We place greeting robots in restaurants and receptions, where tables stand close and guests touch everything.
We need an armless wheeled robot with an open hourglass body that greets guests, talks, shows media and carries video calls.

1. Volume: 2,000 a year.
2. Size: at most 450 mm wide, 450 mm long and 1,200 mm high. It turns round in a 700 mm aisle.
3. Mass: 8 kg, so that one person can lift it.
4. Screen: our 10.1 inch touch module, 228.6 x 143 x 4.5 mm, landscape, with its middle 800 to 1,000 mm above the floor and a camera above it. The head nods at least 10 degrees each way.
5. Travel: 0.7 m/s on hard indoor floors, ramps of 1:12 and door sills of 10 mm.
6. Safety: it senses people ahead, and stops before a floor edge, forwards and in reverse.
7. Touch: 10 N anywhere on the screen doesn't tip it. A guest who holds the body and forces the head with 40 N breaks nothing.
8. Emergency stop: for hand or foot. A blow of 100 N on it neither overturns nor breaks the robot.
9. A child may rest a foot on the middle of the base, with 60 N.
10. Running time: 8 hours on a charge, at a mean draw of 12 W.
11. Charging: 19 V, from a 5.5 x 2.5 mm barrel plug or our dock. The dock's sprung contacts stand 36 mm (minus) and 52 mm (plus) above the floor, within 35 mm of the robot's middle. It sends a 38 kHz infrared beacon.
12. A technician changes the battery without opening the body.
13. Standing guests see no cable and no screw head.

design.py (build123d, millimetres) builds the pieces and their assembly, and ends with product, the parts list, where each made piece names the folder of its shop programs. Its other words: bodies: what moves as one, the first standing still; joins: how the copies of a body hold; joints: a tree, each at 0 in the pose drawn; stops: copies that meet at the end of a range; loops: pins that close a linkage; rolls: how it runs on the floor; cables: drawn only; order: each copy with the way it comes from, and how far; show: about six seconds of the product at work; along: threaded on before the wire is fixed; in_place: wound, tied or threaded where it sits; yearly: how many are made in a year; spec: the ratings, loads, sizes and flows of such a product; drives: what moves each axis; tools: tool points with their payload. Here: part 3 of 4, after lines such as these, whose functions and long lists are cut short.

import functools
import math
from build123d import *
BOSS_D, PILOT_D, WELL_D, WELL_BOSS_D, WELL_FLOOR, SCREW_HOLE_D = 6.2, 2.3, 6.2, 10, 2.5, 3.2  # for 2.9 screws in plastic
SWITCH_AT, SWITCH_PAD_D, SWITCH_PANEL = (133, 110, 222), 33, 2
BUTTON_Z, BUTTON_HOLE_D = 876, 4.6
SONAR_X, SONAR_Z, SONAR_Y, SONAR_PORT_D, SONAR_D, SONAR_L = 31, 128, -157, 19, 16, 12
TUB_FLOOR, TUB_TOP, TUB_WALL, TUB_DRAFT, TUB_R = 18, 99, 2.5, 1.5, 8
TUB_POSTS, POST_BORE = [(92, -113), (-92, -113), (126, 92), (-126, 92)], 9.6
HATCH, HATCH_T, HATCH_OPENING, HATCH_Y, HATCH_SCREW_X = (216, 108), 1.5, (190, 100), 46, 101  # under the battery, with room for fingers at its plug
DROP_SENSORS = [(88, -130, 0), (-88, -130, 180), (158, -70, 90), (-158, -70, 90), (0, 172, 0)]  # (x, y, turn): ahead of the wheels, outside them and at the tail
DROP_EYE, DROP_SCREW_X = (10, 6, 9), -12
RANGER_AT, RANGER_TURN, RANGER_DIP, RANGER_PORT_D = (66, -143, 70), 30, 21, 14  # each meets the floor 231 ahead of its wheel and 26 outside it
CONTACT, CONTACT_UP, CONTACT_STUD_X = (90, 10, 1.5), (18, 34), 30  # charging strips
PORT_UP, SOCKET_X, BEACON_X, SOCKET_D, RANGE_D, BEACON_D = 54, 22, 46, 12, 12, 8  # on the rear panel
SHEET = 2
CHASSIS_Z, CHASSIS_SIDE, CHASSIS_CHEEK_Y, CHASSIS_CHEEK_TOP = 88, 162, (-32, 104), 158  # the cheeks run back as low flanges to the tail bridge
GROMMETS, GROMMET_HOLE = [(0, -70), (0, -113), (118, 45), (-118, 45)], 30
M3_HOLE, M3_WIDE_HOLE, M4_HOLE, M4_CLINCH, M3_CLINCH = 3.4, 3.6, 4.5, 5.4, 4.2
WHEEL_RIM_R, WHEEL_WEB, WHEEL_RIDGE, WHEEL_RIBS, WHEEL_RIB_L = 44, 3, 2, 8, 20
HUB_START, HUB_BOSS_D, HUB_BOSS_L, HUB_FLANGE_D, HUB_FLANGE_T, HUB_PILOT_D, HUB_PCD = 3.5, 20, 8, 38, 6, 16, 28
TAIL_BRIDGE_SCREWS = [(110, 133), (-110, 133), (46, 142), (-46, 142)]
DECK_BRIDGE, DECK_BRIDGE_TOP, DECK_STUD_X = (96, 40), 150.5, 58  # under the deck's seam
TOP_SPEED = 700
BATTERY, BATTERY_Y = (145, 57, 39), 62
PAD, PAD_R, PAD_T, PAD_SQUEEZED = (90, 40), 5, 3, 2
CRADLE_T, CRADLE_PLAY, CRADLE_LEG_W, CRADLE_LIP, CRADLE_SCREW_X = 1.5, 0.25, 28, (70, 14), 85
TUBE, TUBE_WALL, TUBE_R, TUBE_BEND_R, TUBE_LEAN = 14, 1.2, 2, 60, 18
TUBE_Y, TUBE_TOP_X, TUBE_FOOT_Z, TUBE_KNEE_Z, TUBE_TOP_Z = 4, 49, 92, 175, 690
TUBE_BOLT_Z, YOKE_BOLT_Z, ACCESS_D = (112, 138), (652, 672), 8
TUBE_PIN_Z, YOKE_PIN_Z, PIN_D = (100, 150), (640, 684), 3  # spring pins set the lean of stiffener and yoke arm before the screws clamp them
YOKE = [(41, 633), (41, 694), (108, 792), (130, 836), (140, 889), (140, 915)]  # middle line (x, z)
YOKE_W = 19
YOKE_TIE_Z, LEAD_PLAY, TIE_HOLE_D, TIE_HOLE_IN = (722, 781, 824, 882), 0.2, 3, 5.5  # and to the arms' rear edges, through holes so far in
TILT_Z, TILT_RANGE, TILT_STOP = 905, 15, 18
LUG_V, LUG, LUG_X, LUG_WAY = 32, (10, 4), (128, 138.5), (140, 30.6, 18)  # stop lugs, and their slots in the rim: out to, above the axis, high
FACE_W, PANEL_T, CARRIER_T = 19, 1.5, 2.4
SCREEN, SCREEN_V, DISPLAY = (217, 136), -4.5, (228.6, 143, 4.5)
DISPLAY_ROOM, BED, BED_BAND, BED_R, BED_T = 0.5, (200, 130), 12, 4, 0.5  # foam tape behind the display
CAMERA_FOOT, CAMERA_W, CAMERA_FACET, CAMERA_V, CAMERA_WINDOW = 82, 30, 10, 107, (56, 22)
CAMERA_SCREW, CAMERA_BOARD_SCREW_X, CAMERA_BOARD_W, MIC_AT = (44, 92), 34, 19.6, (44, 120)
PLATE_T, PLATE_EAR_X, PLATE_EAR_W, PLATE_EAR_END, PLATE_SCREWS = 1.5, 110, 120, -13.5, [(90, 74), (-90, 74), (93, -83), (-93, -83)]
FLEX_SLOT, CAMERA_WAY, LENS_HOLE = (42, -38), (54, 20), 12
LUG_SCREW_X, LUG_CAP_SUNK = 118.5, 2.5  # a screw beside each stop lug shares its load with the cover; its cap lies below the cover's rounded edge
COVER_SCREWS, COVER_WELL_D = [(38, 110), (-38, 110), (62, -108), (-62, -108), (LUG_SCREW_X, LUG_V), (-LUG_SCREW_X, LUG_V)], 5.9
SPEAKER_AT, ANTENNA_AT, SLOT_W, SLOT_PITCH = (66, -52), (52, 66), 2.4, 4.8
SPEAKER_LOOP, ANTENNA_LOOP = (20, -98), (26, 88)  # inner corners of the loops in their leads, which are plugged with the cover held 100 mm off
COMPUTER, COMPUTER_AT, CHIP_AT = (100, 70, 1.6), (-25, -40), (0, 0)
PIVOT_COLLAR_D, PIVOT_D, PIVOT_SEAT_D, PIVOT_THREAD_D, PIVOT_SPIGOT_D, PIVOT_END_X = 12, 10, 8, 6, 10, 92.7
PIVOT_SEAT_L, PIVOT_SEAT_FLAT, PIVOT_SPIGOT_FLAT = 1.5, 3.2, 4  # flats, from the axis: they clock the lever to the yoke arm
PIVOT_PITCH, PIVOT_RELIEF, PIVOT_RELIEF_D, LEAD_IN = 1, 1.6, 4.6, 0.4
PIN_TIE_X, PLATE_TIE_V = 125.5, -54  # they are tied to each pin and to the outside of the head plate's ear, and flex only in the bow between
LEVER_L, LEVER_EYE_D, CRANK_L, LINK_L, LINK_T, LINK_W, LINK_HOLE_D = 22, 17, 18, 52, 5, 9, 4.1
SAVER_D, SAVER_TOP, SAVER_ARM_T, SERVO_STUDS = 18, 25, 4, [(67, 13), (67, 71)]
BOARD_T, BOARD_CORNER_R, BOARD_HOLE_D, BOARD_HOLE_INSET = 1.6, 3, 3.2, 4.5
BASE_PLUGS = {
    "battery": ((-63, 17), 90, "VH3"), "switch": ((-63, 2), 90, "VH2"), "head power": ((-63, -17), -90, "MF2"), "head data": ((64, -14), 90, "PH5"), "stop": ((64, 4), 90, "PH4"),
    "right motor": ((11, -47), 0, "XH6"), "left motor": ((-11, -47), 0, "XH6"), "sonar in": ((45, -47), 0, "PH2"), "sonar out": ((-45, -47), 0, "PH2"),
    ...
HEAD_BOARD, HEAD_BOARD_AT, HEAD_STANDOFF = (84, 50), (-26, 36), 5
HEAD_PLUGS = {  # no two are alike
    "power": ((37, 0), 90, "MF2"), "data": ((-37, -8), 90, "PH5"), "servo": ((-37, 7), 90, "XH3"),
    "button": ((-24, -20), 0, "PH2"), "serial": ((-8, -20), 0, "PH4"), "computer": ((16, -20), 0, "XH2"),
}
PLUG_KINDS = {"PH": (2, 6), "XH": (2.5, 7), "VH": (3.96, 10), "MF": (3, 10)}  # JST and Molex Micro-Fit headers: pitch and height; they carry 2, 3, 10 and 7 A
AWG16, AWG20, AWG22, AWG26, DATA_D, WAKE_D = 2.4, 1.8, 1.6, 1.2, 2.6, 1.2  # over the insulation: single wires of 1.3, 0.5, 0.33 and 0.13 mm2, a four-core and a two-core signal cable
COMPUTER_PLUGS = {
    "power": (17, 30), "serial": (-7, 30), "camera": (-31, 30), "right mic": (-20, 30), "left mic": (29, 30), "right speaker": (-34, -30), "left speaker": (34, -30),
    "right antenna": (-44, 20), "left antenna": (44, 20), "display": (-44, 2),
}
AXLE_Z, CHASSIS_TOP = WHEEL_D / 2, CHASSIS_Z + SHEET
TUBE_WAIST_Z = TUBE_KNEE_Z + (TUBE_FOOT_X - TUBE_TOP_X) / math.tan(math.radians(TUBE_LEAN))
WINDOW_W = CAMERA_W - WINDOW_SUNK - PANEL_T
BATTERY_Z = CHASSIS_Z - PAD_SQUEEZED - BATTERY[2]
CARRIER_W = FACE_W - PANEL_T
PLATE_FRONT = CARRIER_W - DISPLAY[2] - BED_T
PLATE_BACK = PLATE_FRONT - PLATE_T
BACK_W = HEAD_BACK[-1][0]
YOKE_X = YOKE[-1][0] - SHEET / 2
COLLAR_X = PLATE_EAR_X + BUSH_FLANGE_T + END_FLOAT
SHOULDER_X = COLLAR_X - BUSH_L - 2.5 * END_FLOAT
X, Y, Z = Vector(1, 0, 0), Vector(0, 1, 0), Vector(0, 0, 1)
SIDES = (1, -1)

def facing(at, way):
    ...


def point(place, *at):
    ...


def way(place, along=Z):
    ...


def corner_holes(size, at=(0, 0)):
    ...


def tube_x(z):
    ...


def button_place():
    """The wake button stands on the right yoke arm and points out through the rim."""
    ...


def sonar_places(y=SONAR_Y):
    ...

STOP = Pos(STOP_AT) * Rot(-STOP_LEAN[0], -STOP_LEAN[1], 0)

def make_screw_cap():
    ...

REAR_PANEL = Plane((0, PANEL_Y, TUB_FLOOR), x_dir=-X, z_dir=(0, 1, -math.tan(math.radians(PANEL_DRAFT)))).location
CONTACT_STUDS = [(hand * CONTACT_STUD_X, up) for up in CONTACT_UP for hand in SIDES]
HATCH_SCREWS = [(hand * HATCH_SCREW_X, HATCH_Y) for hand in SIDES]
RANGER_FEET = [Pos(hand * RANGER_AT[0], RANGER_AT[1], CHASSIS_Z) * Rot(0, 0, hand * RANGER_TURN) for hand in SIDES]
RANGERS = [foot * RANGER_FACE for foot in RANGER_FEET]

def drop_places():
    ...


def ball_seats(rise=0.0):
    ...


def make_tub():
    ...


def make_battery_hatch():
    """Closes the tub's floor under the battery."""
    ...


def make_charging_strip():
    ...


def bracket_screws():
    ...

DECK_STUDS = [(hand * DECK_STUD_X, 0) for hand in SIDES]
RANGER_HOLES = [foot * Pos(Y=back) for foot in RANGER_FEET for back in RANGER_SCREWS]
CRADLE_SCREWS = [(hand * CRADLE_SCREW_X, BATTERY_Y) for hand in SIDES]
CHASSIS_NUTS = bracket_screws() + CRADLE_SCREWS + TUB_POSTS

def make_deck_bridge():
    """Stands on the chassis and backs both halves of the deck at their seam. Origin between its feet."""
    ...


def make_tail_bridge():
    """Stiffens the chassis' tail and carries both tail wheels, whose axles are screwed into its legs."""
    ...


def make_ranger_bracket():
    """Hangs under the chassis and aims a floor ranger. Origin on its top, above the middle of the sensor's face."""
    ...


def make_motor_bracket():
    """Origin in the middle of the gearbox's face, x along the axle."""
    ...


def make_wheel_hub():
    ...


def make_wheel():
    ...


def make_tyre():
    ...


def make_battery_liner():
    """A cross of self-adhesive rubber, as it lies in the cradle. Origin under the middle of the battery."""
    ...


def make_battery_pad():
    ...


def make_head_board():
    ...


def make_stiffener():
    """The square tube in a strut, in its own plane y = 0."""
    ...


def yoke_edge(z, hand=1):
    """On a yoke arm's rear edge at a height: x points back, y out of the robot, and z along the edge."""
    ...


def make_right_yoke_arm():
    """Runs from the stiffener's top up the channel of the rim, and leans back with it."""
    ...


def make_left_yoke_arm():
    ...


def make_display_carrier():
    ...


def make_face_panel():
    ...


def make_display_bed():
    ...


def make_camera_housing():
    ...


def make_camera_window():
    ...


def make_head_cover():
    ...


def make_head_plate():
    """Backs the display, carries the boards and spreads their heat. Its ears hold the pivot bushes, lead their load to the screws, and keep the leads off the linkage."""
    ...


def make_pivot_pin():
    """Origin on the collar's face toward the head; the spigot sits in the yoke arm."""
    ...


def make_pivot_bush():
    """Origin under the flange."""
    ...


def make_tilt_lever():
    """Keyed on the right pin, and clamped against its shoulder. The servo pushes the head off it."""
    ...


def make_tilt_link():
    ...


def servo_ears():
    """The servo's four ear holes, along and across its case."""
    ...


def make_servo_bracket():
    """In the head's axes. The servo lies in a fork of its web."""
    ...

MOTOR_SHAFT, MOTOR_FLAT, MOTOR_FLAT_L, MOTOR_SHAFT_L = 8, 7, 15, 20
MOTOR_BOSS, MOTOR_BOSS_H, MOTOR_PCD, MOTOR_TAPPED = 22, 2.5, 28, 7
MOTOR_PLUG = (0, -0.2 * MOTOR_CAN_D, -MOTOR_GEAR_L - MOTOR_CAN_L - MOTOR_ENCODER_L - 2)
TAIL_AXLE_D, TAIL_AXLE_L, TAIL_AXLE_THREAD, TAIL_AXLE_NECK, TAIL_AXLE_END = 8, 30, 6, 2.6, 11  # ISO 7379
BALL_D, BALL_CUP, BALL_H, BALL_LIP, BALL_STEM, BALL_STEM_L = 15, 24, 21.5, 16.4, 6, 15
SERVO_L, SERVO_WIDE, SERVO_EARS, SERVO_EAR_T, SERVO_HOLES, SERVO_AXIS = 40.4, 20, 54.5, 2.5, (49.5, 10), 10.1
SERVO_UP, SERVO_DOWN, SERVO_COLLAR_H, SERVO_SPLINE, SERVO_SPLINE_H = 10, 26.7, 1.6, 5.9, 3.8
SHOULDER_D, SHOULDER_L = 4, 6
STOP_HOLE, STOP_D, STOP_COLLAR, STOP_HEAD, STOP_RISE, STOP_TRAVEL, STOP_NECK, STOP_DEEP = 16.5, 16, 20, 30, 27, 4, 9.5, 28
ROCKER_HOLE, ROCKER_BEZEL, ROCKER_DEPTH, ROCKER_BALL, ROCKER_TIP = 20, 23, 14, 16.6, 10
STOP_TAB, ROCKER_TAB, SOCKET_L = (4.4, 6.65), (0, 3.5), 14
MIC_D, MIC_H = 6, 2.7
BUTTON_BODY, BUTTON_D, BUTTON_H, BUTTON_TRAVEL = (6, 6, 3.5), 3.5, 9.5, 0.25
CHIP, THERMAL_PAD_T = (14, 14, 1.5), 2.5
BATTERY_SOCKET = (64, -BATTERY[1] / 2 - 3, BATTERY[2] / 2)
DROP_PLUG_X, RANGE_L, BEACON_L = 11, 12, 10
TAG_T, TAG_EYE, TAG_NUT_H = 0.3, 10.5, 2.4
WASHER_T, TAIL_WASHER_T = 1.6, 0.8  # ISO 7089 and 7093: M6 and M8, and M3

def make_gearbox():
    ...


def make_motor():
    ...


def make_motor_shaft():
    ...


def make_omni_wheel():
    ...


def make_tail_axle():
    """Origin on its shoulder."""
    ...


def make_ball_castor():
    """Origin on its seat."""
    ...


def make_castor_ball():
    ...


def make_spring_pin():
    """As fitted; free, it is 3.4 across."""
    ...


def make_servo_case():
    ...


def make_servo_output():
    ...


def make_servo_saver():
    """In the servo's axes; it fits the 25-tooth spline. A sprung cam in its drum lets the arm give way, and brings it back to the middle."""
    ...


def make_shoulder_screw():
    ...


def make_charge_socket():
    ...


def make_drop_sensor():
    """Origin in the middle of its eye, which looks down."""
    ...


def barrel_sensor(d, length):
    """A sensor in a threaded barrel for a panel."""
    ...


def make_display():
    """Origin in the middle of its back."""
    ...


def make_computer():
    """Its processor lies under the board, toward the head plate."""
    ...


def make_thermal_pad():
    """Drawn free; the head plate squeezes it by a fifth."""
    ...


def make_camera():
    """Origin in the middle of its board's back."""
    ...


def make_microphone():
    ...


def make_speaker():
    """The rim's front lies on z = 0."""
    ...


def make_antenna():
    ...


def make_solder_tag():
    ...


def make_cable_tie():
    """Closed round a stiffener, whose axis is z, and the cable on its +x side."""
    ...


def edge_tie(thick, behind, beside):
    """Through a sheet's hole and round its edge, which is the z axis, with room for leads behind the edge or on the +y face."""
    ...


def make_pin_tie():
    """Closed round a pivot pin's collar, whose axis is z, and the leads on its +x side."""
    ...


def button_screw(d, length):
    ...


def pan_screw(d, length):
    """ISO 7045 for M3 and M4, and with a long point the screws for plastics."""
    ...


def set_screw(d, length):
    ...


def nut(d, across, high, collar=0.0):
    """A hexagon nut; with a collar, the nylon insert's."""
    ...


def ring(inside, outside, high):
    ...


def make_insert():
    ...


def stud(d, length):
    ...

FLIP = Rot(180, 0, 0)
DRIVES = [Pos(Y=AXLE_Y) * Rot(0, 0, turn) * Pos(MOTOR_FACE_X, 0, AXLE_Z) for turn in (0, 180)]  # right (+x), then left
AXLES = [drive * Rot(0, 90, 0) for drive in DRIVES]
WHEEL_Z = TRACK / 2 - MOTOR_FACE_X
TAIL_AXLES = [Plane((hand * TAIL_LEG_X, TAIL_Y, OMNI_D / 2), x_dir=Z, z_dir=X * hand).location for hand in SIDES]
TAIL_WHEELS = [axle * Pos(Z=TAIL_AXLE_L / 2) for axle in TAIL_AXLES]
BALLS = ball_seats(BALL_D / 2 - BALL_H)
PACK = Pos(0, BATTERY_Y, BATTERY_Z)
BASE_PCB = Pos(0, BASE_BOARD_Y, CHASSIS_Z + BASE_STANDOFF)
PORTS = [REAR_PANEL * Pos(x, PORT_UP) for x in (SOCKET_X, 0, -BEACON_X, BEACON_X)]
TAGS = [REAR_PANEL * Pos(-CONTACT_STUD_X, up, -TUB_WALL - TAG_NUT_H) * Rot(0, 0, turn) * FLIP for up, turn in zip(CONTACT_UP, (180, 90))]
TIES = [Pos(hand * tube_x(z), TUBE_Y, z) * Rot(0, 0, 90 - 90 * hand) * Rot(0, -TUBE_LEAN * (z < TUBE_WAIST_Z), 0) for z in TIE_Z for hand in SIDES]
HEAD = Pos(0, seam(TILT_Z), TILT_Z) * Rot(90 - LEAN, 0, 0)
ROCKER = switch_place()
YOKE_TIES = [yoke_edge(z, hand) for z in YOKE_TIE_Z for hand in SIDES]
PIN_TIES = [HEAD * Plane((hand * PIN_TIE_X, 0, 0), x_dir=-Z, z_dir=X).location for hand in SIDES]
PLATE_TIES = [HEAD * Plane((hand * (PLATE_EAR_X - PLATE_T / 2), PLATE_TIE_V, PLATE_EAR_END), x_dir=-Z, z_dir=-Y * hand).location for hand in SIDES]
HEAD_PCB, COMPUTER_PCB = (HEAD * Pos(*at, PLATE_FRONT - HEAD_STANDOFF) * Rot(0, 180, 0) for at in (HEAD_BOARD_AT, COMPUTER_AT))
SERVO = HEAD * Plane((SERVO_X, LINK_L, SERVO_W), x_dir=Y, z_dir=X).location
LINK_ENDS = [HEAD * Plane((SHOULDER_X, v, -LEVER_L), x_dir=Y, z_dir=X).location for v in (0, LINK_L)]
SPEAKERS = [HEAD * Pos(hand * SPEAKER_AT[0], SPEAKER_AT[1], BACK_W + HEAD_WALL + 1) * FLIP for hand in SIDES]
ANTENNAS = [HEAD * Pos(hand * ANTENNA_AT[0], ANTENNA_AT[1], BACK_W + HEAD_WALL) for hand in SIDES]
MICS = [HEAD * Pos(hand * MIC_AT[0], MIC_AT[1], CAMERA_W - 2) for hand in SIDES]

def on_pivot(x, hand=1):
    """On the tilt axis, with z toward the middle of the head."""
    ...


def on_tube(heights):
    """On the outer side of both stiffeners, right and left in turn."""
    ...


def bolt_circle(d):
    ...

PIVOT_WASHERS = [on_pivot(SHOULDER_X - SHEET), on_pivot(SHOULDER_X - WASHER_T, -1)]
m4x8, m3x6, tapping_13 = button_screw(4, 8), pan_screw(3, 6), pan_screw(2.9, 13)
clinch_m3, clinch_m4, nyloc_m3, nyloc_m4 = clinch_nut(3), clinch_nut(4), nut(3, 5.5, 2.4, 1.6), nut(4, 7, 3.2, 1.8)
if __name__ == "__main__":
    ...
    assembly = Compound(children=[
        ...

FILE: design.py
        PACK * make_battery_liner(),  # Battery liner-1
        Pos(0, BATTERY_Y, CHASSIS_Z - PAD_T) * make_battery_pad(),  # Battery pad-1
        *[Pos(x, y, CHASSIS_Z - CRADLE_T) * FLIP * m4x8 for x, y in CRADLE_SCREWS],  # Cradle screw
        *[Pos(x, y, CHASSIS_Z) * stud(4, 12) for x, y in DECK_STUDS],  # Deck stud
        Pos(Z=CHASSIS_TOP) * make_deck_bridge(),  # Deck bridge-1
        *[Pos(x, y, CHASSIS_TOP + SHEET) * nyloc_m4 for x, y in DECK_STUDS],  # Deck nut
        Pos(Z=DECK_BRIDGE_TOP) * make_battery_pad(),  # Deck pad-1
        *[foot * make_ranger_bracket() for foot in RANGER_FEET],  # Ranger bracket
        *[place * Pos(Z=-SHEET) * FLIP * clinch_m3 for place in RANGER_HOLES],  # Ranger bracket nut
        *[place * Pos(Z=SHEET) * m3x6 for place in RANGER_HOLES],  # Ranger bracket screw
        *[place * barrel_sensor(RANGE_D, RANGE_L) for place in RANGERS],  # Floor ranger
        *[place * Pos(Z=-SHEET) * FLIP * nut(RANGE_D, 14, 3) for place in RANGERS],  # Ranger nut

        *[drive * make_motor_bracket() for drive in DRIVES],  # Motor bracket
        *[Pos(x, y, CHASSIS_Z - SHEET) * FLIP * m4x8 for x, y in bracket_screws()],  # Bracket screw
        *[axle * make_gearbox() for axle in AXLES],  # Gearbox
        *[axle * make_motor() for axle in AXLES],  # Motor
        *[axle * make_motor_shaft() for axle in AXLES],  # Motor shaft
        *[axle * Pos(Z=SHEET) * place * button_screw(3, 8) for axle in AXLES for place in bolt_circle(MOTOR_PCD)],  # Motor screw
        *[axle * Pos(Z=HUB_START) * make_wheel_hub() for axle in AXLES],  # Wheel hub
        *[axle * facing((MOTOR_FLAT - MOTOR_SHAFT / 2 + 6, 0, HUB_START + HUB_BOSS_L / 2), X) * set_screw(4, 6) for axle in AXLES],  # Hub set screw
        *[axle * Pos(Z=WHEEL_Z) * make_wheel() for axle in AXLES],  # Wheel
        *[axle * Pos(Z=WHEEL_Z) * make_tyre() for axle in AXLES],  # Tyre
        *[axle * Pos(Z=WHEEL_Z + WHEEL_WEB / 2) * place * m4x8 for axle in AXLES for place in bolt_circle(HUB_PCD)],  # Wheel screw

        Location() * make_tail_bridge(),  # Tail bridge-1

        *[Pos(x, y, CHASSIS_TOP) * m4x8 for x, y in TAIL_BRIDGE_SCREWS],  # Tail bridge screw
        *[place * make_omni_wheel() for place in TAIL_WHEELS],  # Tail wheel
        *[axle * make_tail_axle() for axle in TAIL_AXLES],  # Tail axle

        Location() * make_tub(),  # Tub-1
        *[Pos(x, y, CHASSIS_Z - TUB_WALL) * FLIP * m4x8 for x, y in TUB_POSTS],  # Tub screw
        *[place * make_ball_castor() for place in ball_seats()],  # Ball castor
        *[place * make_castor_ball() for place in ball_seats()],  # Castor ball
        *[place * ring(6.4, 18, WASHER_T) for place in ball_seats(TUB_WALL)],  # Castor washer
        *[place * nut(BALL_STEM, 10, 5.2, 1.8) for place in ball_seats(TUB_WALL + WASHER_T)],  # Castor nut
        *[Pos(x, y, TUB_FLOOR) * FLIP * make_insert() for x, y in HATCH_SCREWS],  # Hatch insert
        Pos(0, HATCH_Y, TUB_FLOOR - HATCH_T) * make_battery_hatch(),  # Battery hatch-1
        *[Pos(x, y, TUB_FLOOR - HATCH_T) * FLIP * button_screw(3, 5) for x, y in HATCH_SCREWS],  # Hatch screw
        *[place * make_drop_sensor() for place in drop_places()],  # Drop sensor
        *[place * Pos(DROP_SCREW_X, 0, DROP_EYE[2] + BOARD_T) * pan_screw(2.2, 6.5) for place in drop_places()],  # Drop sensor screw
        *[REAR_PANEL * Pos(0, up) * make_charging_strip() for up in CONTACT_UP],  # Charging strip
        *[REAR_PANEL * Pos(x, up, CONTACT[2]) * FLIP * stud(3, 12) for x, up in CONTACT_STUDS],  # Strip stud
        *[place * Pos(Z=-TAG_NUT_H) * nut(3, 5.5, TAG_NUT_H) for place in TAGS],  # Tag nut
        *[place * make_solder_tag() for place in TAGS],  # Solder tag
        *[REAR_PANEL * Pos(x, up, -TUB_WALL - (TAG_NUT_H + TAG_T) * (x < 0)) * FLIP * nyloc_m3 for x, up in CONTACT_STUDS],  # Strip nut
        PORTS[0] * make_charge_socket(),  # Charge socket-1
        PORTS[0] * Pos(Z=-TUB_WALL) * FLIP * nut(SOCKET_D, 14, 4.3),  # Socket nut-1
        PORTS[1] * barrel_sensor(RANGE_D, RANGE_L),  # Range sensor-1
        PORTS[1] * Pos(Z=-TUB_WALL) * FLIP * nut(RANGE_D, 14, 3),  # Range nut-1
        *[place * barrel_sensor(BEACON_D, BEACON_L) for place in PORTS[2:]],  # Beacon receiver
        *[place * Pos(Z=-TUB_WALL) * FLIP * nut(BEACON_D, 10, 2.5) for place in PORTS[2:]],  # Beacon nut

        *[Pos(Y=TUBE_Y) * Rot(0, 0, turn) * make_stiffener() for turn in (0, 180)],  # Stiffener
        *[facing((hand * (CHASSIS_SIDE + TUBE_WALL), TUBE_Y, z), X * hand) * m4x8 for z in TUBE_BOLT_Z for hand in SIDES],  # Stiffener screw
        *[place * make_spring_pin() for place in on_tube(TUBE_PIN_Z)],  # Stiffener pin
        *[place * make_cable_tie() for place in TIES],  # Cable tie
        Location() * make_right_yoke_arm(),  # Right yoke arm-1
        Location() * make_left_yoke_arm(),  # Left yoke arm-1
        *[facing((hand * (YOKE[0][0] - SHEET / 2), TUBE_Y, z), -X * hand) * clinch_m4 for z in YOKE_BOLT_Z for hand in SIDES],  # Yoke nut
        *[facing((hand * (TUBE_TOP_X - TUBE / 2 + TUBE_WALL), TUBE_Y, z), X * hand) * button_screw(4, 6) for z in YOKE_BOLT_Z for hand in SIDES],  # Yoke screw
        *[place * make_spring_pin() for place in on_tube(YOKE_PIN_Z)],  # Yoke pin
        *[on_pivot(COLLAR_X, hand) * make_pivot_pin() for hand in SIDES],  # Pivot pin
        *[on_pivot(PLATE_EAR_X, hand) * make_pivot_bush() for hand in SIDES],  # Pivot bush
        *[place * edge_tie(SHEET, DATA_D + WAKE_D + LEAD_PLAY, DATA_D - SHEET) for place in YOKE_TIES],  # Yoke tie
        *[place * make_pin_tie() for place in PIN_TIES],  # Pin tie
        *[place * edge_tie(PLATE_T, 0, DATA_D) for place in PLATE_TIES],  # Plate tie
        on_pivot(SHOULDER_X) * make_tilt_lever(),  # Tilt lever-1
        on_pivot(SHOULDER_X, -1) * ring(8.4, 16, WASHER_T),  # Thrust washer-1
        *[place * ring(6.4, 12, WASHER_T) for place in PIVOT_WASHERS],  # Pivot washer
        *[place * Pos(Z=WASHER_T) * nut(PIVOT_THREAD_D, 10, 5.2, 1.8) for place in PIVOT_WASHERS],  # Pivot nut
        LINK_ENDS[0] * Pos(LINK_L / 2, 0, SHOULDER_L - LINK_T - 0.1) * make_tilt_link(),  # Tilt link-1
        *[place * make_shoulder_screw() for place in LINK_ENDS],  # Link screw
        *[place * ring(4.3, 9, 0.8) for place in LINK_ENDS],  # Link washer
        LINK_ENDS[0] * Pos(Z=-SHEET) * FLIP * nyloc_m3,  # Link nut-1
        HEAD * make_servo_bracket(),  # Servo bracket-1
        SERVO * make_servo_case(),  # Servo case-1
        SERVO * make_servo_output(),  # Servo output-1
        SERVO * make_servo_saver(),  # Servo saver-1
        SERVO * Pos(Z=SAVER_TOP - SAVER_ARM_T) * button_screw(3, 10),  # Saver screw-1
        *[SERVO * Pos(x, y, SERVO_EAR_T) * pan_screw(3, 10) for x, y in servo_ears()],  # Servo screw
        *[SERVO * Pos(x, y, -SHEET) * FLIP * nyloc_m3 for x, y in servo_ears()],  # Ear nut
        *[HEAD * Pos(x, v, PLATE_FRONT) * FLIP * stud(3, 10) for x, v in SERVO_STUDS],  # Servo stud
        *[HEAD * Pos(x, v, PLATE_BACK - SHEET) * FLIP * nyloc_m3 for x, v in SERVO_STUDS],  # Servo nut

        HEAD * make_head_plate(),  # Head plate-1
        *[board * Pos(x, y, -HEAD_STANDOFF) * ring(3, M3_CLINCH, HEAD_STANDOFF) for board, size in ((HEAD_PCB, HEAD_BOARD), (COMPUTER_PCB, COMPUTER)) for x, y in corner_holes(size)],  # Head standoff
        HEAD_PCB * make_head_board(),  # Head board-1
        COMPUTER_PCB * make_computer(),  # Computer-1
        COMPUTER_PCB * Pos(*CHIP_AT, -CHIP[2]) * make_thermal_pad(),  # Thermal pad-1
        *[board * Pos(x, y, BOARD_T) * m3x6 for board, size in ((HEAD_PCB, HEAD_BOARD), (COMPUTER_PCB, COMPUTER)) for x, y in corner_holes(size)],  # Head board screw
        HEAD * Pos(0, SCREEN_V, PLATE_FRONT) * make_display_bed(),  # Display bed-1
        HEAD * Pos(0, SCREEN_V, PLATE_FRONT + BED_T) * make_display(),  # Display-1
        HEAD * make_display_carrier(),  # Display carrier-1
        *[HEAD * Pos(x, v, PLATE_FRONT) * FLIP * make_insert() for x, v in PLATE_SCREWS],  # Carrier insert
        *[HEAD * Pos(x, v, PLATE_BACK) * FLIP * button_screw(3, 5) for x, v in PLATE_SCREWS],  # Carrier screw
        HEAD * Pos(Z=CARRIER_W) * make_face_panel(),  # Face panel-1
        HEAD * make_camera_housing(),  # Camera housing-1
        HEAD * Pos(0, CAMERA_V, WINDOW_W) * make_camera_window(),  # Camera window-1
        HEAD * Pos(0, CAMERA_V, CAMERA_BOARD_W) * make_camera(),  # Camera-1
        *[HEAD * Pos(hand * CAMERA_BOARD_SCREW_X, CAMERA_V, CAMERA_BOARD_W) * FLIP * pan_screw(2.2, 6.5) for hand in SIDES],  # Camera screw
        *[HEAD * Pos(hand * CAMERA_SCREW[0], CAMERA_SCREW[1], CARRIER_W - CARRIER_T) * FLIP * pan_screw(2.2, 9.5) for hand in SIDES],  # Housing screw
        *[place * make_microphone() for place in MICS],  # Microphone
        HEAD * make_head_cover(),  # Head cover-1
        *[place * make_speaker() for place in SPEAKERS],  # Speaker
        *[place * make_antenna() for place in ANTENNAS],  # Antenna
        *[HEAD * Pos(x, v, -WELL_FLOOR) * FLIP * tapping_13 for x, v in COVER_SCREWS],  # Cover screw
        *[HEAD * Pos(x, v, BACK_W + LUG_CAP_SUNK * (v == LUG_V)) * FLIP * make_screw_cap() for x, v in COVER_SCREWS],  # Cover cap
    ])


# ---------------------------------------------------------------- product

def xyz(v):
    return [round(c, 3) for c in Vector(v)]


def copies(name, last, first=1, step=1):
    return [f"{name}-{k}" for k in range(first, last + 1, step)]


def made(folder, material, finish, **more):
    return {"folder": folder, "material": material, "finish": finish, **more}


def unit(name, material, finish, grams, *threads, **more):
    return {"bought": name, "material": material, "finish": finish, "grams": grams, **({"threads": list(threads)} if threads else {}), **more}


def thread(male, d, pitch, start, end):
    return {"male": male, "d": d, "pitch": pitch, "from": xyz(start), "to": xyz(end)}


def hinge(name, on, moves, place, axis=Z, **more):
    return {"name": name, "type": "hinge", "on": on, "moves": moves, "at": xyz(place.position), "axis": xyz(way(place, axis)), **more}


def put(names, along=None, travel=25):
    return {"put": [names] if isinstance(names, str) else names, **({"from": xyz(along), "travel": travel} if along else {})}


def both_sides(name, last, along, travel=25):
    """Odd copies lie on the right, even ones on the left."""
    return [put(copies(name, last, first, 2), along * hand, travel) for first, hand in zip((1, 2), SIDES)]


def group(name, along, travel, *steps):
    return [{"group": name, "steps": list(steps)}, put("@" + name, along, travel)]


def cable(d, finish, *corners, on="base", then=None):
    """Runs straight from corner to corner and rounds each by 3.2 diameters. then: the corner from which on it lies in the head."""
    corners = [Vector(c) for c in corners]
    ways = [(b - a).normalized() for a, b in zip(corners, corners[1:])]
    body = lambda k: "head" if then is not None and k >= then % len(corners) else on
    through = [[body(0), xyz(corners[0]), xyz(ways[0])]]
    for k, (before, after) in enumerate(zip(ways, ways[1:]), 1):
        run = max(3.2 * d * math.tan(math.radians(before.get_angle(after)) / 2), 1)
        through += [[body(k), xyz(corners[k] - before * run), xyz(before)], [body(k), xyz(corners[k] + after * run), xyz(after)]]
    return {"d": d, "finish": finish, "through": through + [[body(len(corners) - 1), xyz(corners[-1]), xyz(ways[-1])]]}


def into(board, at, top, height):
    """The last two corners of a cable that comes down into a plug."""
    return point(board, *at, height), point(board, *at, BOARD_T + top)


def plug(board, at, turn, kind, height, pole):
    """pole: -1 or 1 for a single lead in the plug's first or last way, 0 for its middle."""
    pitch, high = PLUG_KINDS[kind[:2]]
    return into(board * Pos(at) * Rot(0, 0, turn), (pole * pitch * (int(kind[2]) - 1) / 2, 0), high, height)


def base_plug(name, z, pole=0):
    return plug(BASE_PCB, *BASE_PLUGS[name], z - BASE_PCB.position.Z, pole)


def head_plug(name, height, pole=0):
    return plug(HEAD_PCB, *HEAD_PLUGS[name], height, pole)


def computer_plug(name, height, pole=0):
    return into(COMPUTER_PCB * Pos(X=pole * PLUG_KINDS["XH"][0] / 2), COMPUTER_PLUGS[name], 4.5, height)


def service_loop(hand, from_x, loop, name, height):
    """The corners of a lead from the back cover, round its loop and into its plug on the computer."""
    corners = [point(HEAD, hand * x, loop[1], PLATE_FRONT - HEAD_STANDOFF - height) for x in (from_x, loop[0])]
    return [*corners, *computer_plug(name, height)]


def rising(foot, z):
    """The corners of a run straight up."""
    foot = Vector(foot)
    return foot, Vector(foot.X, foot.Y, z)


def abreast(aside, *corners):
    """The corners of a wire that starts a step aside from a run and keeps beside it. The last corner only gives the run its heading."""
    corners = [Vector(c) for c in corners]
    ways, out = [(b - a).normalized() for a, b in zip(corners, corners[1:])], [corners[0] + aside]
    for corner, before, after in zip(corners[1:], ways, ways[1:]):
        aside = aside - before * (aside.dot(before + after) / before.dot(before + after))
        out.append(corner + aside)
    return out


def on_the_arm(hand, z, back):
    """back: from the yoke arm's rear edge to the lead's middle."""
    return yoke_edge(z, hand).position + Vector(hand * (DATA_D - SHEET) / 2, back + LEAD_PLAY)


def up_the_strut(hand, back):
    """Behind the stiffener's foot, along its outer side, and on along the yoke arm."""
    lying, more = (TUBE + DATA_D) / 2, back - AWG20
    beside = lambda z, out: (hand * (tube_x(z) + out), TUBE_Y + more, z)
    leaning = lying / math.cos(math.radians(TUBE_LEAN))
    return [(hand * 138, 24 + more, 142 + more), (hand * 152, 20 + more, 250), beside(300, leaning + 3), beside(320, leaning), beside(520, leaning), beside(TUBE_WAIST_Z, lying + 1), beside(570, lying),
            beside(TUBE_TOP_Z - 20, lying), (hand * (TUBE_TOP_X + lying), TUBE_Y + lying + more, TUBE_TOP_Z), (hand * (TUBE_TOP_X + 3), TUBE_Y + lying + 1.5 + more, TUBE_TOP_Z + 14),
            on_the_arm(hand, YOKE_TIE_Z[0] - 7, back), *(on_the_arm(hand, z, back) for _, z in YOKE[2:5]), *into_the_head(hand, back)]


def into_the_head(hand, back):
    """Round the yoke arm's end, along the pivot pin, in a bow that takes up the tilt to the head plate's ear, and round that to the boards."""
    pin, ear, lying = -PIVOT_COLLAR_D / 2, PLATE_EAR_END + DATA_D + WAKE_D, PLATE_EAR_X + DATA_D / 2
    corners = [(YOKE_X + 1.5, 0, -YOKE_W / 2 - 0.5), (PIN_TIE_X + 2.5, 0, pin), (PIN_TIE_X - 9.5, 0, pin), (lying + 6, -23, PLATE_EAR_END - 3), (lying, PLATE_TIE_V + 9, ear),
               (lying, PLATE_TIE_V - 16, ear), (lying - 24, PLATE_TIE_V - 16, ear - 2)]
    return [point(HEAD, hand * x, v, w - back) for x, v, w in corners]


def drive_unit(k):
    side, along = ("right", "left")[k - 1], X * SIDES[k - 1]
    return group(side + " drive", -Z, 130, put(f"Motor bracket-{k}"), put([f"Gearbox-{k}", f"Motor-{k}", f"Motor shaft-{k}"], -along, 60), put(copies("Motor screw", 4 * k, 4 * k - 3), along),
                 put(f"Wheel hub-{k}", along), put(f"Hub set screw-{k}", -Z), *group(side + " wheel", along, 25, put(f"Wheel-{k}"), put(f"Tyre-{k}", along, 30)),  # the tyre is moulded on
                 put(copies("Wheel screw", 4 * k, 4 * k - 3), along))


def ranger_unit(k):
    ahead = way(RANGERS[k - 1])
    return group(f"ranger {k}", -Z, 35, put(f"Ranger bracket-{k}"), put(copies("Ranger bracket nut", 2 * k, 2 * k - 1), -Z), put(f"Floor ranger-{k}", ahead), put(f"Ranger nut-{k}", -ahead, 11))


def into_the_pod(name, along):
    return {"put": [name], "path": [xyz(way(STOP) * -along), xyz(-Y * 140)]}


GEAR_MOTOR = "planetary gear motor 36 mm, 12 V, 200 rpm, 0.9 N m, encoder"
BALL_CASTOR = "ball castor with stem 15, M6 x 15, nylon ball, 10 kg"
HOBBY_SERVO = "hobby servo standard 60 g, digital, 180 deg, 2 N m"
STOP_BUTTON = "emergency stop button 16 mm, 30 mm head, twist release, 2 NC"
ROCKER_SWITCH = "round rocker switch, hole 20, on-off, 10 A 250 V"
BARREL_SOCKET = "DC barrel socket 5.5 x 2.5 with M12 neck and nut, 24 V 5 A"
RANGE_SENSOR = "infrared range sensor 3.3 V, M12 barrel with nut"
BEACON_RECEIVER = "infrared receiver 38 kHz 3.3 V, M8 holder with nut"
TACT_SWITCH = "tactile switch 6 x 6 x 9.5 with leads, 1.6 N, 12 V 50 mA"
SPRING_PIN = "slotted spring pin ISO 8752 3 x 16, heavy duty, 6.32 kN"
STANDARD = {
    "ISO7380 M4x8": ["Cradle screw", "Bracket screw", "Wheel screw", "Tail bridge screw", "Tub screw", "Stiffener screw"], "ISO7380 M4x6": ["Yoke screw"],
    "ISO7380 M3x10": ["Saver screw"], "ISO7380 M3x8": ["Motor screw"], "ISO7380 M3x6": ["Nose screw"], "ISO7380 M3x5": ["Hatch screw", "Carrier screw"],
    "ISO7045 M3x6": ["Base board screw", "Head board screw", "Ranger bracket screw", "Tail screw"], "ISO7045 M3x10": ["Servo screw"],
    "ISO4026 M4x6": ["Hub set screw"], "TAPPING 2.9x25": ["Strut screw"], "TAPPING 2.9x13": ["Rim screw", "Cover screw"],
    "TAPPING 2.2x6.5": ["Drop sensor screw", "Camera screw"], "TAPPING 2.2x9.5": ["Housing screw"], "CLINCH M4": ["Chassis nut", "Cheek nut", "Yoke nut"], "CLINCH M3": ["Ranger bracket nut"],
    "STANDOFF M3x8": ["Base standoff"], "STANDOFF M3x5": ["Head standoff", "Tail standoff"], "STUD M4x12": ["Deck stud"], "STUD M3x12": ["Strip stud"], "STUD M3x10": ["Servo stud"],
    "INSERT M3x4": ["Nose insert", "Hatch insert", "Carrier insert"], "ISO4032 M3": ["Tag nut"], "ISO7040 M6": ["Pivot nut", "Castor nut"], "ISO10511 M4": ["Deck nut"],
    "ISO10511 M3": ["Strip nut", "Link nut", "Servo nut", "Ear nut"], "ISO7089 M8": ["Thrust washer"], "ISO7089 M6": ["Pivot washer"], "NYLON M4": ["Link washer"],
}
OUT, REAR = way(HEAD), way(REAR_PANEL)

product = {
    "name": "Greeting robot with an open hourglass body",
    "yearly": 2000,
    "pieces": {
        "Front frame": made("front_frame", "ABS", "white plastic"),
        "Rear frame": made("rear_frame", "ABS", "white plastic"),
        "Trim strip": made("trim_strip", "PC", "#9a9f9c plastic"),
        "Frame cap": made("screw_cap", "silicone", "white rubber"),
        "Cover cap": made("screw_cap", "silicone", "white rubber"),
        "Sonar sleeve": made("sonar_sleeve", "rubber EPDM", "black rubber"),
        "Tub": made("tub", "ABS", "black plastic"),
        "Battery hatch": made("battery_hatch", "aluminium 5052-H32", "aluminium"),
        "Charging strip": made("charging_strip", "brass C260", "nickel"),
        "Chassis": made("chassis", "steel DC01", "zinc steel"),
        "Motor bracket": made("motor_bracket", "steel DC01", "zinc steel"),
        "Wheel hub": made("wheel_hub", "aluminium 6061-T6", "aluminium"),
        "Wheel": made("wheel", "PA6-GF30", "black plastic"),
        "Tyre": made("tyre", "TPU", "dark grey rubber"),
        "Deck bridge": made("deck_bridge", "steel DC01", "zinc steel"),
        "Tail bridge": made("tail_bridge", "mild steel S235", "zinc steel"),
        "Ranger bracket": made("ranger_bracket", "steel DC01", "zinc steel"),
        "Battery cradle": made("battery_cradle", "steel DC01", "zinc steel"),
        "Battery liner": made("battery_liner", "rubber EPDM", "black rubber"),
        "Battery pad": made("battery_pad", "foam", "black foam"),
        "Deck pad": made("battery_pad", "foam", "black foam"),
        "Base board": made("base_board", "FR4", "green"),
        "Stiffener": made("stiffener", "mild steel S235", "zinc steel"),
        "Right yoke arm": made("right_yoke_arm", "structural steel S355", "zinc steel"),
        "Left yoke arm": made("left_yoke_arm", "structural steel S355", "zinc steel"),
        "Pivot pin": made("pivot_pin", "mild steel S235", "zinc steel", threads=[thread(True, PIVOT_THREAD_D, PIVOT_PITCH, (0, 0, COLLAR_X - PIVOT_END_X), (0, 0, COLLAR_X - SHOULDER_X + PIVOT_SEAT_L + PIVOT_RELIEF))]),
        "Pivot bush": made("pivot_bush", "acetal (POM)", "white plastic"),
        "Tilt lever": made("tilt_lever", "steel DC01", "zinc steel"),
        "Tilt link": made("tilt_link", "acetal (POM)", "white plastic"),
        "Servo bracket": made("servo_bracket", "steel DC01", "zinc steel"),
        "Head plate": made("head_plate", "aluminium 5052-H32", "aluminium"),
        "Head board": made("head_board", "FR4", "green"),
        "Display bed": made("display_bed", "foam", "black foam"),
        "Display carrier": made("display_carrier", "PC-ABS", "black plastic"),
        "Face panel": made("face_panel", "acrylic", "#050506 plastic"),
        "Camera housing": made("camera_housing", "ABS", "black plastic"),
        "Camera window": made("camera_window", "acrylic", "#2b2e30 plastic"),
        "Head cover": made("head_cover", "ABS", "white plastic"),
        **{name: {"bought": size} for size, names in STANDARD.items() for name in names},
        "Gearbox": unit(GEAR_MOTOR, "steel and zinc", "steel", 151.8, *(thread(False, 3, 0.5, p.position, p.position - Z * MOTOR_TAPPED) for p in bolt_circle(MOTOR_PCD))),
        "Motor": unit(GEAR_MOTOR, "zinc steel", "grey zinc steel", 227),
        "Motor shaft": unit(GEAR_MOTOR, "steel C45", "steel", 11),
        "Tail wheel": unit("double omni wheel 50 x 29, plain bore 8, rubber rollers, 10 kg", "pa6", "dark grey plastic", 40),
        "Tail axle": unit("shoulder screw 8 x 30, M6, ISO 7379, 12.9", "alloy steel 12.9", "blackened steel", 19, thread(True, TAIL_AXLE_THREAD, 1, (0, 0, -TAIL_AXLE_NECK), (0, 0, -TAIL_AXLE_END))),
        "Ball castor": unit(BALL_CASTOR, "zinc steel", "zinc steel", 38.4, thread(True, BALL_STEM, 1, (0, 0, 0), (0, 0, BALL_STEM_L))),
        "Castor ball": unit(BALL_CASTOR, "pa6", "black plastic", 2),
        "Castor washer": unit("large washer ISO7093 M6, 18 x 1.6", "zinc steel", "zinc steel", 2.8),
        "Tail washer": unit("large washer ISO7093 M3, 9 x 0.8", "zinc steel", "zinc steel", 0.35),
        **{name: unit(SPRING_PIN, "spring steel", "oiled spring steel", 0.528, flexible=True) for name in ("Stiffener pin", "Yoke pin")},
        "Battery": unit("lithium-ion battery pack 3S4P 11.1 V 10.4 Ah, with protection board and thermistor", "cells in a pvc sleeve", "blue plastic", 610),
        "Drop sensor": unit("infrared drop sensor module 3.3 V", "epoxy board", "black plastic", 3),
        **{name: unit(RANGE_SENSOR, "pc", "black plastic", 3, thread(True, RANGE_D, 1, (0, 0, -RANGE_L), (0, 0, 0))) for name in ("Range sensor", "Floor ranger")},
        **{name: unit(RANGE_SENSOR, "pa6", "black plastic", 0.2, thread(False, RANGE_D, 1, (0, 0, 0), (0, 0, 3))) for name in ("Range nut", "Ranger nut")},
        "Beacon receiver": unit(BEACON_RECEIVER, "pc", "black plastic", 1, thread(True, BEACON_D, 0.75, (0, 0, -BEACON_L), (0, 0, 0))),
        "Beacon nut": unit(BEACON_RECEIVER, "pa6", "black plastic", 0.1, thread(False, BEACON_D, 0.75, (0, 0, 0), (0, 0, 2.5))),
        "Sonar": unit("ultrasonic transducer 40 kHz, 16 x 12", "aluminium", "#3a3222 paint", 2.3),
        "Grommet": unit("rubber grommet for a 30 mm hole, 30 x 24, 2 mm panel", "rubber", "black rubber", 4.22, flexible=True),
        "Cable tie": unit("cable tie 2.5 x 100, nylon, 80 N", "pa66", "natural white nylon", 0.3, flexible=True),
        **{name: unit("cable tie 1.8 x 71, nylon, 36 N", "pa66", "natural white nylon", 0.1, flexible=True) for name in ("Yoke tie", "Pin tie", "Plate tie")},
        "Solder tag": unit("solder tag M3, straight", "brass, tinned", "tinned", 0.105),
        "Charge socket": unit(BARREL_SOCKET, "pa6, glass-filled", "black plastic", 2.6, thread(True, SOCKET_D, 1, (0, 0, -SOCKET_L), (0, 0, 0))),
        "Socket nut": unit(BARREL_SOCKET, "brass, nickel-plated", "nickel", 2.1, thread(False, SOCKET_D, 1, (0, 0, 0), (0, 0, 4.3))),
        "Stop body": unit(STOP_BUTTON, "pa6", "black plastic", 5, thread(True, STOP_D, 1, (0, 0, -STOP_NECK), (0, 0, -0.5))),
        "Stop head": unit(STOP_BUTTON, "pa6", "red plastic", 6),
        "Stop nut": unit(STOP_BUTTON, "pa6", "grey plastic", 1.5, thread(False, STOP_D, 1, (0, 0, -SWITCH_PANEL - 4), (0, 0, -SWITCH_PANEL))),
        "Stop contacts": unit(STOP_BUTTON, "pa6", "grey plastic", 5),
        "Power switch": unit(ROCKER_SWITCH, "pa6", "black plastic", 4.1),
        "Power rocker": unit(ROCKER_SWITCH, "pc", "black plastic", 1.6),
        "Wake switch": unit(TACT_SWITCH, "pa6", "black plastic", 0.3),
        "Wake button": unit(TACT_SWITCH, "pa6", "white plastic", 0.1),
        "Link screw": unit("shoulder screw 4 x 6, M3, 12.9", "alloy steel 12.9", "blackened steel", 1.7, thread(True, 3, 0.5, (0, 0, -1.5), (0, 0, -7))),
        "Servo case": unit(HOBBY_SERVO, "pa6, glass-filled", "black plastic", 58.8),
        "Servo output": unit(HOBBY_SERVO, "brass", "brass", 1.2, thread(False, 3, 0.5, (0, 0, SERVO_UP + SERVO_COLLAR_H + SERVO_SPLINE_H), (0, 0, SERVO_UP + SERVO_COLLAR_H - 1))),
        "Servo saver": unit("servo saver 25T, self-centring, gives way at 1 N m through 45 deg each way, M3 hole at 18 mm", "aluminium", "aluminium", 9,
                            thread(False, 3, 0.5, (0, -CRANK_L, SAVER_TOP), (0, -CRANK_L, SAVER_TOP - SAVER_ARM_T))),
        "Display": unit("touch display module 10.1 inch 1280 x 800, 5 V 2.5 W", "glass", "#0d1016 plastic", 255),
        "Computer": unit("Android computer board 100 x 70 with Wi-Fi and amplifier, 5 V 4 W", "epoxy board", "green", 48),
        "Thermal pad": unit("thermal pad 14 x 14 x 2.5", "silicone", "grey rubber", 1),
        "Camera": unit("USB camera module 5 megapixel, 5 V 0.5 W", "epoxy board", "black plastic", 5),
        "Microphone": unit("electret microphone 6 x 2.7 with solder pads", "aluminium", "aluminium", 0.25),
        "Speaker": unit("loudspeaker 40 x 5.5 with solder pads, 8 ohm, 1 W", "zinc steel", "black", 10.9),
        "Antenna": unit("self-adhesive Wi-Fi antenna 40 x 10", "epoxy board", "black plastic", 0.8),
    },
    "bodies": {
        "base": [],
        **{f"{side} wheel": [f"{name}-{k}" for name in ("Motor shaft", "Wheel hub", "Hub set screw", "Wheel", "Tyre")] + copies("Wheel screw", 4 * k, 4 * k - 3) for k, side in ((1, "right"), (2, "left"))},
        **{f"{side} {name.lower()}": [f"{name}-{k}"] for name in ("Tail wheel", "Castor ball") for k, side in ((1, "right"), (2, "left"))},
        "head": [f"{name}-1" for name in ("Head plate", "Head board", "Computer", "Thermal pad", "Display bed", "Display", "Display carrier", "Face panel", "Camera housing", "Camera window", "Camera", "Head cover",
                                         "Servo bracket", "Servo case")]
        + [copy for name, count in (("Pivot bush", 2), ("Carrier insert", 4), ("Head standoff", 8), ("Head board screw", 8), ("Carrier screw", 4), ("Camera screw", 2), ("Housing screw", 2), ("Microphone", 2),
                                    ("Speaker", 2), ("Antenna", 2), ("Cover screw", len(COVER_SCREWS)), ("Cover cap", len(COVER_SCREWS)), ("Servo screw", 4), ("Ear nut", 4), ("Servo stud", 2), ("Servo nut", 2), ("Plate tie", 2)) for copy in copies(name, count)],
        "crank": ["Servo output-1", "Servo saver-1", "Saver screw-1", "Link screw-2", "Link washer-2"],
        "link": ["Tilt link-1"],
        "stop head": ["Stop head-1"],
        "rocker": ["Power rocker-1"],
        "button": ["Wake button-1"],
    },

    "joins": [
        *([copy, "Chassis-1", "press"] for copy in copies("Chassis nut", len(CHASSIS_NUTS)) + copies("Cheek nut", 4) + copies("Tail standoff", 2) + copies("Base standoff", 4) + copies("Deck stud", 2)),
        *([copy, "Head plate-1", "press"] for copy in copies("Head standoff", 8) + copies("Servo stud", 2) + copies("Pivot bush", 2)),
        *([f"Strip stud-{k}", f"Charging strip-{(k + 1) // 2}", "press"] for k in range(1, 5)),
        *([f"Yoke nut-{k}", ("Left", "Right")[k % 2] + " yoke arm-1", "press"] for k in range(1, 5)),
        *([f"Ranger bracket nut-{k}", f"Ranger bracket-{(k + 1) // 2}", "press"] for k in range(1, 5)),
        *([f"{pin}-{k}", piece, "press"] for k in range(1, 5) for pin, other in (("Stiffener pin", "Chassis-1"), ("Yoke pin", ("Left", "Right")[k % 2] + " yoke arm-1")) for piece in (f"Stiffener-{2 - k % 2}", other)),
        *([copy, "Display carrier-1", "press"] for copy in copies("Carrier insert", 4)),  # melted in
        *([copy, "Chassis-1", "snap"] for copy in copies("Grommet", len(GROMMETS))),
        *([f"Cable tie-{k}", f"Stiffener-{2 - k % 2}", "tie"] for k in range(1, len(TIES) + 1)),
        *([f"Yoke tie-{k}", ("Left", "Right")[k % 2] + " yoke arm-1", "tie"] for k in range(1, len(YOKE_TIES) + 1)),
        *([copy, "Rear frame-1", "press"] for copy in copies("Frame cap", 10)),
        *([copy, "Head cover-1", "press"] for copy in copies("Cover cap", len(COVER_SCREWS))),
        *([copy, "Head cover-1", "glue"] for copy in copies("Speaker", 2) + copies("Antenna", 2)),
        *([copy, "Camera housing-1", "glue"] for copy in ["Camera window-1", *copies("Microphone", 2)]),
        *(join for k, side in ((1, "Right"), (2, "Left")) for join in (
            [f"Tyre-{k}", f"Wheel-{k}", "overmould"], [f"Pivot pin-{k}", f"{side} yoke arm-1", "weld"], [f"Pin tie-{k}", f"Pivot pin-{k}", "tie"], [f"Plate tie-{k}", "Head plate-1", "tie"],
            [f"Sonar sleeve-{k}", "Front frame-1", "press"], [f"Sonar-{k}", f"Sonar sleeve-{k}", "press"],
            [f"Nose insert-{k}", "Front frame-1", "press"], [f"Hatch insert-{k}", "Tub-1", "press"])),  # the inserts are melted in
        ["Trim strip-1", "Front frame-1", "glue"],
        ["Deck pad-1", "Deck bridge-1", "glue"],
        ["Battery pad-1", "Chassis-1", "glue"],
        ["Battery liner-1", "Battery cradle-1", "glue"],
        ["Power switch-1", "Rear frame-1", "snap"],
        ["Wake switch-1", "Right yoke arm-1", "glue"],  # by insulating tape
        ["Display bed-1", "Head plate-1", "glue"],
        ["Display-1", "Display bed-1", "glue"],
        ["Face panel-1", "Display carrier-1", "glue"],
        ["Thermal pad-1", "Computer-1", "glue"],  # it clings by its own tack
    ],
    "joints": [
        *(hinge(f"{side} wheel", "base", f"{side} wheel", drive, X * hand) for side, drive, hand in zip(("right", "left"), DRIVES, SIDES)),
        hinge("tilt", "base", "head", HEAD, X, range=[-TILT_RANGE, TILT_RANGE]),  # the controller's range; the lugs stop it 3 degrees further
        hinge("servo", "head", "crank", SERVO),
        hinge("link", "crank", "link", LINK_ENDS[1]),
        *(hinge(f"{side} {name}", "base", f"{side} {name}", Pos(place.position), X) for name, places in (("tail wheel", TAIL_WHEELS), ("castor ball", BALLS)) for side, place in zip(("right", "left"), places)),
        {**hinge("stop", "base", "stop head", STOP, -Z, range=[0, STOP_TRAVEL]), "type": "slide"},
        {**hinge("wake", "base", "button", button_place(), -Z, range=[0, BUTTON_TRAVEL]), "type": "slide"},
        hinge("power", "base", "rocker", ROCKER, -X, range=[0, 2 * ROCKER_TIP]),
    ],
    "loops": [{"between": ["link", "base"], "at": xyz(LINK_ENDS[0].position), "axis": [1, 0, 0]}],
    "stops": [
        {"joint": "tilt", "at": TILT_STOP, "between": ["Display carrier-1", "Front frame-1"]},
        {"joint": "tilt", "at": -TILT_STOP, "between": ["Display carrier-1", "Rear frame-1"]},
    ],
    "rolls": {"along": [0, -1, 0], "wheels": [["right wheel", "Tyre-1"], ["left wheel", "Tyre-2"], ["right tail wheel", "Tail wheel-1"], ["left tail wheel", "Tail wheel-2"]]},
    "drives": [
        *({"joint": f"{side} wheel", "by": [f"Motor-{k}", f"Motor shaft-{k}"], "rated": 0.9, "peak": 1.2, "speed": round(math.degrees(TOP_SPEED / AXLE_Z))} for k, side in ((1, "right"), (2, "left"))),
        {"joint": "tilt", "by": ["Servo case-1", "Servo output-1"], "rated": 1.0, "peak": 1.2, "speed": 30},  # the peak is where the saver gives way
    ],
    "tools": [{"on": "Display-1", "at": xyz(point(HEAD, 0, SCREEN_V, CARRIER_W)), "payload_kg": 0}],
    # Rails
    #   11.1 V, 10 A: battery > fuse > power switch, on the base board, by AWG 16 wires in VH plugs. It feeds both motor bridges (5.8 A).
    #   19 V, 2 A in: socket or strips > AWG 22 > diodes > 3 A fuse > LT3652 charger (12.6 V, 2 A, timer, the pack's thermistor) > battery, with the power switch on or off.
    #   11.1 V head, 3 A: through a 4 A fuse and fine-stranded AWG 20 wires in Micro-Fit plugs, which drop 0.23 V.
    #   3.3 V, 0.3 A: base board's converter, for the controller, encoders, sonar, floor rangers, drop, range and beacon sensors.
    #   5 V, 2 A: head board's converter, for computer, display, camera and audio.  6 V, 2.6 A: head board's converter, for the servo. Both by AWG 22.
    # Loads
    #   Each gear motor: a DRV8871 bridge limited to 2.9 A, through one pole of the stop relay and AWG 22 wires; its encoder's cable shares their plug.
    #   Stop relay: when it drops (stop button, power off, a broken lead), it takes each motor off its bridge and shorts it through 4.7 ohms, which stops the robot in 140 mm.
    #   Stop button: plugged into the base board. One contact, behind a 0.5 A fuse, feeds the relay's coil and enables the servo's converter; the other tells the controller, which opens the coil's low side and idles the bridges.
    #   Each sensor: its own plug on the base board. The controller senses socket and strips, and doesn't drive while plugged in.
    #   Sonar: the sender lies between ground and a coupling capacitor behind 1.1 kilohms, so that a shorted lead draws 13 mA at most. The receiver has an amplifier.
    #   Head: power (11.1 V, ground) up the left strut; serial data, ground and the servo's enable line up the right one. Each is laid in with its plugs on and tied, before cover and shells close.
    #   Servo: pulses from the computer by way of the head board. Wake button: beside the data cable to the head board.
    "cables": [
        *(cable(d, colour, *abreast(X * pole * PLUG_KINDS["VH"][0], *(point(PACK * Pos(*BATTERY_SOCKET), 0, -y, 0) for y in (0, 20)),
                                    (0, HATCH_Y - HATCH_OPENING[1] / 2 + 10, TUB_FLOOR + 12),  # a loop, for lowering the pack through its hatch
                                    *rising((*GROMMETS[3], BATTERY_Z), 127), base_plug("battery", 127)[0]), *base_plug("battery", 127, pole))
          for d, colour, pole in ((AWG16, "red rubber", -1), (AWG16, "black rubber", 0), (AWG22, "white rubber", 1))),
        *(cable(AWG16, "red rubber", *(point(ROCKER, 0, pole * ROCKER_TAB[1], z) for z in (-ROCKER_DEPTH - 8, -45 - pole * AWG16)), (SWITCH_AT[0], 65 - pole * AWG16, 142), *base_plug("switch", 142, -pole))
          for pole in SIDES),
        *(cable(AWG26, "yellow rubber", *(point(STOP, sx * STOP_TAB[0], sy * STOP_TAB[1], -STOP_DEEP - z) for z in (6, 44 - sx)), (0, 112 + sy, 133 + sx), *base_plug("stop", 133 + sx, (2 * sx + sy) / 3))
          for sx in SIDES for sy in SIDES),
        *(cable(d, colour, point(axle * Pos(*MOTOR_PLUG), -6.25 * pole, 0, -2), *rising(point(axle * Pos(*MOTOR_PLUG), -6.25 * pole, 0, -out), 122 + 2 * hand), *base_plug(f"{side} motor", 122 + 2 * hand, hand * pole))
          for axle, side, hand in zip(AXLES, ("right", "left"), SIDES) for d, colour, pole, out in ((AWG22, "red rubber", 1, 7.8), (DATA_D, "grey rubber", 0, 10.6), (AWG22, "black rubber", -1, 12.8))),
        *(cable(2, "grey rubber", point(place, 0, 0, -SONAR_L - 4), *base_plug(name, SONAR_Z)) for place, name in zip(sonar_places(), ("sonar in", "sonar out"))),
        *(cable(1.8, "grey rubber", *rising(point(place, DROP_PLUG_X, 0, DROP_EYE[2] + BOARD_T + 6), 50), *by, *base_plug(f"drop {k}", 121))
          for k, place, by in zip(range(1, 6), drop_places(), [*(rising((hand * 6, GROMMETS[1][1] - 6, 50), 121) for hand in SIDES),
                                                                *([(x, -5, 50), *rising((math.copysign(GROMMETS[2][0] + 3, x), GROMMETS[2][1] - 9, 55), 121)] for x, _, _ in DROP_SENSORS[2:4]),
                                                                [(DROP_PLUG_X, DROP_SENSORS[4][1], 121)]])),
        *(cable(1.8, "grey rubber", point(place, 0, 0, -RANGE_L), point(place, 0, 0, -RANGE_L - 7), *rising((hand * 6, GROMMETS[1][1] + 2, RANGER_AT[2]), 116), *base_plug(f"ranger {k}", 116))
          for k, place, hand in zip((1, 2), RANGERS, SIDES)),
        *(cable(1.8, "grey rubber", point(place, 0, 0, -deep), *rising(point(place, 0, 0, -deep - 7.5), 118), *base_plug(name, 118))
          for place, deep, name in zip(PORTS[1:], (RANGE_L, BEACON_L, BEACON_L), ("range", "beacon 1", "beacon 2"))),
        *(cable(AWG22, colour, point(PORTS[0], 0, 4 * pole, -SOCKET_L - 4.5), *rising(point(PORTS[0], 0, 4 * pole, pole - SOCKET_L - 11), 118 + pole), *base_plug("socket", 118 + pole, pole))
          for colour, pole in (("red rubber", -1), ("black rubber", 1))),
        *(cable(AWG22, colour, point(tag, TAG_EYE, 0, TAG_T), *rising(point(tag, TAG_EYE, 0, 8), 122), *base_plug("dock", 122, pole)) for tag, colour, pole in zip(TAGS, ("black rubber", "red rubber"), (1, -1))),
        *(cable(d, colour, *base_plug(f"head {name}", 124 + back, pole)[::-1], *up_the_strut(hand, back), *head_plug(name, 22 + back, pole), then=-6)
          for name, hand, d, colour, pole, back in (("power", -1, AWG20, "red rubber", -1, AWG20 / 2), ("power", -1, AWG20, "black rubber", 1, 1.5 * AWG20), ("data", 1, DATA_D, "blue rubber", 0, DATA_D / 2))),
        cable(WAKE_D, "white rubber", *(point(button_place(), back, -down, 1.4) for back, down in ((0, BUTTON_BODY[1] / 2), (0, 12), (YOKE_W / 2 + 1, 12))),
              *(on_the_arm(1, z, DATA_D + WAKE_D / 2) for z in (BUTTON_Z, YOKE[4][1])), *into_the_head(1, DATA_D + WAKE_D / 2), *head_plug("button", 25.5), then=-6),
        *(cable(d, finish, *corners, on="head") for d, finish, *corners in (
            *((AWG22, colour, *(point(SERVO, SERVO_AXIS + x, AWG22 * pole, 4 - SERVO_DOWN) for x in (-1, 9)), point(HEAD, 36, 70, -14 + AWG22 * pole), *head_plug("servo", 22 - AWG22 * pole, pole))
              for pole, colour in zip((-1, 0, 1), ("brown rubber", "red rubber", "orange rubber"))),
            *((AWG22, colour, *head_plug("computer", 18, pole)[::-1], *computer_plug("power", 18, pole)) for pole, colour in ((-1, "red rubber"), (1, "black rubber"))),
            (2, "blue rubber", *head_plug("serial", 18)[::-1], *computer_plug("serial", 18)),
            (2, "black rubber", point(HEAD, 14, CAMERA_V, CAMERA_BOARD_W - 3), point(HEAD, 14, CAMERA_V, -20), *computer_plug("camera", 27.5)),
            (0.4, "#c8862a plastic", point(HEAD, *FLEX_SLOT, PLATE_FRONT - 1.2), point(HEAD, *FLEX_SLOT, -3), *computer_plug("display", 10.5)),
            *(lead for k, side, hand in zip((0, 1), ("right", "left"), SIDES) for lead in (
                (1, "grey rubber", point(MICS[k], 0, 0, -MIC_H - 0.2), point(HEAD, hand * MIC_AT[0], MIC_AT[1], CARRIER_W + 1), point(HEAD, hand * 22, CAMERA_V + 6, CARRIER_W + 1), point(HEAD, hand * 22, CAMERA_V + 6, -23),
                 *computer_plug(f"{side} mic", 30.5)),
                (1.6, "black rubber", point(SPEAKERS[k], 0, -12.4, -4.1), point(SPEAKERS[k], 0, -12.4, -13), *service_loop(hand, SPEAKER_AT[0], SPEAKER_LOOP, f"{side} speaker", 25)),
                (1.1, "grey rubber", point(ANTENNAS[k], 0, 0, 0.8), point(ANTENNAS[k], 0, 0, 6), *service_loop(hand, ANTENNA_AT[0], ANTENNA_LOOP, f"{side} antenna", 33)))))),
    ],
    # Screws in the drives, tail bridge and its axles, ranger brackets, cradle, stiffeners, yoke and linkage go in with medium thread lock.
    # Those in or on plastics (wheels, tub, nose, tail, hatch, carrier) have a nylon patch instead. The ball castors' lock nuts get 1.5 N m.
    "order": [
        put("Chassis-1"), put(copies("Chassis nut", len(CHASSIS_NUTS)), Z), *both_sides("Cheek nut", 4, -X), put(copies("Tail standoff", 2), -Y), put(copies("Base standoff", 4) + copies("Deck stud", 2), -Z),
        put(copies("Grommet", len(GROMMETS)), Z, 12), *ranger_unit(1), *ranger_unit(2), put(copies("Ranger bracket screw", 4), Z),
        *drive_unit(1), *drive_unit(2), put(copies("Bracket screw", 8), -Z, 70), put("Tail bridge-1", -Z), put(copies("Tail bridge screw", len(TAIL_BRIDGE_SCREWS)), Z),
        put("Battery pad-1", -Z), *group("battery", -Z, 60, put("Battery cradle-1"), put("Battery liner-1", Z, 45), put("Battery-1", Z, 45)), put(copies("Cradle screw", 2), -Z, 50),
        put("Base board-1", Z), put(copies("Base board screw", 4), Z), put("Deck bridge-1", Z), put(copies("Deck nut", 2), Z, 70), put("Deck pad-1", Z),
        *group("tub", -Z, 105, put("Tub-1"), put(copies("Hatch insert", 2), -Z), put(copies("Drop sensor", len(DROP_SENSORS)), Z, 90), put(copies("Drop sensor screw", len(DROP_SENSORS)), Z, 85),
               *(put([f"Ball castor-{k}", f"Castor ball-{k}"], -Z, 35) for k in (1, 2)), put(copies("Castor washer", 2), Z, 70), put(copies("Castor nut", 2), Z, 70),
               *(step for k in (1, 2) for step in group(f"strip {k}", REAR, 15, put(f"Charging strip-{k}"), put(copies("Strip stud", 2 * k, 2 * k - 1), REAR))),
               put(copies("Tag nut", 2), -REAR), put(copies("Solder tag", 2), -REAR), put(copies("Strip nut", 4), -REAR),
               put(["Charge socket-1", "Range sensor-1", *copies("Beacon receiver", 2)], REAR), put(["Socket nut-1", "Range nut-1", *copies("Beacon nut", 2)], -REAR)),
        put(copies("Tub screw", 4), -Z, 80), put("Battery hatch-1", -Z), put(copies("Hatch screw", 2), -Z),
        put(copies("Tail wheel", 2), -Z, 45), *both_sides("Tail axle", 2, X, 70),
        put(copies("Stiffener", 2), Z, 70), *both_sides("Stiffener pin", 4, X), *both_sides("Stiffener screw", 4, X),
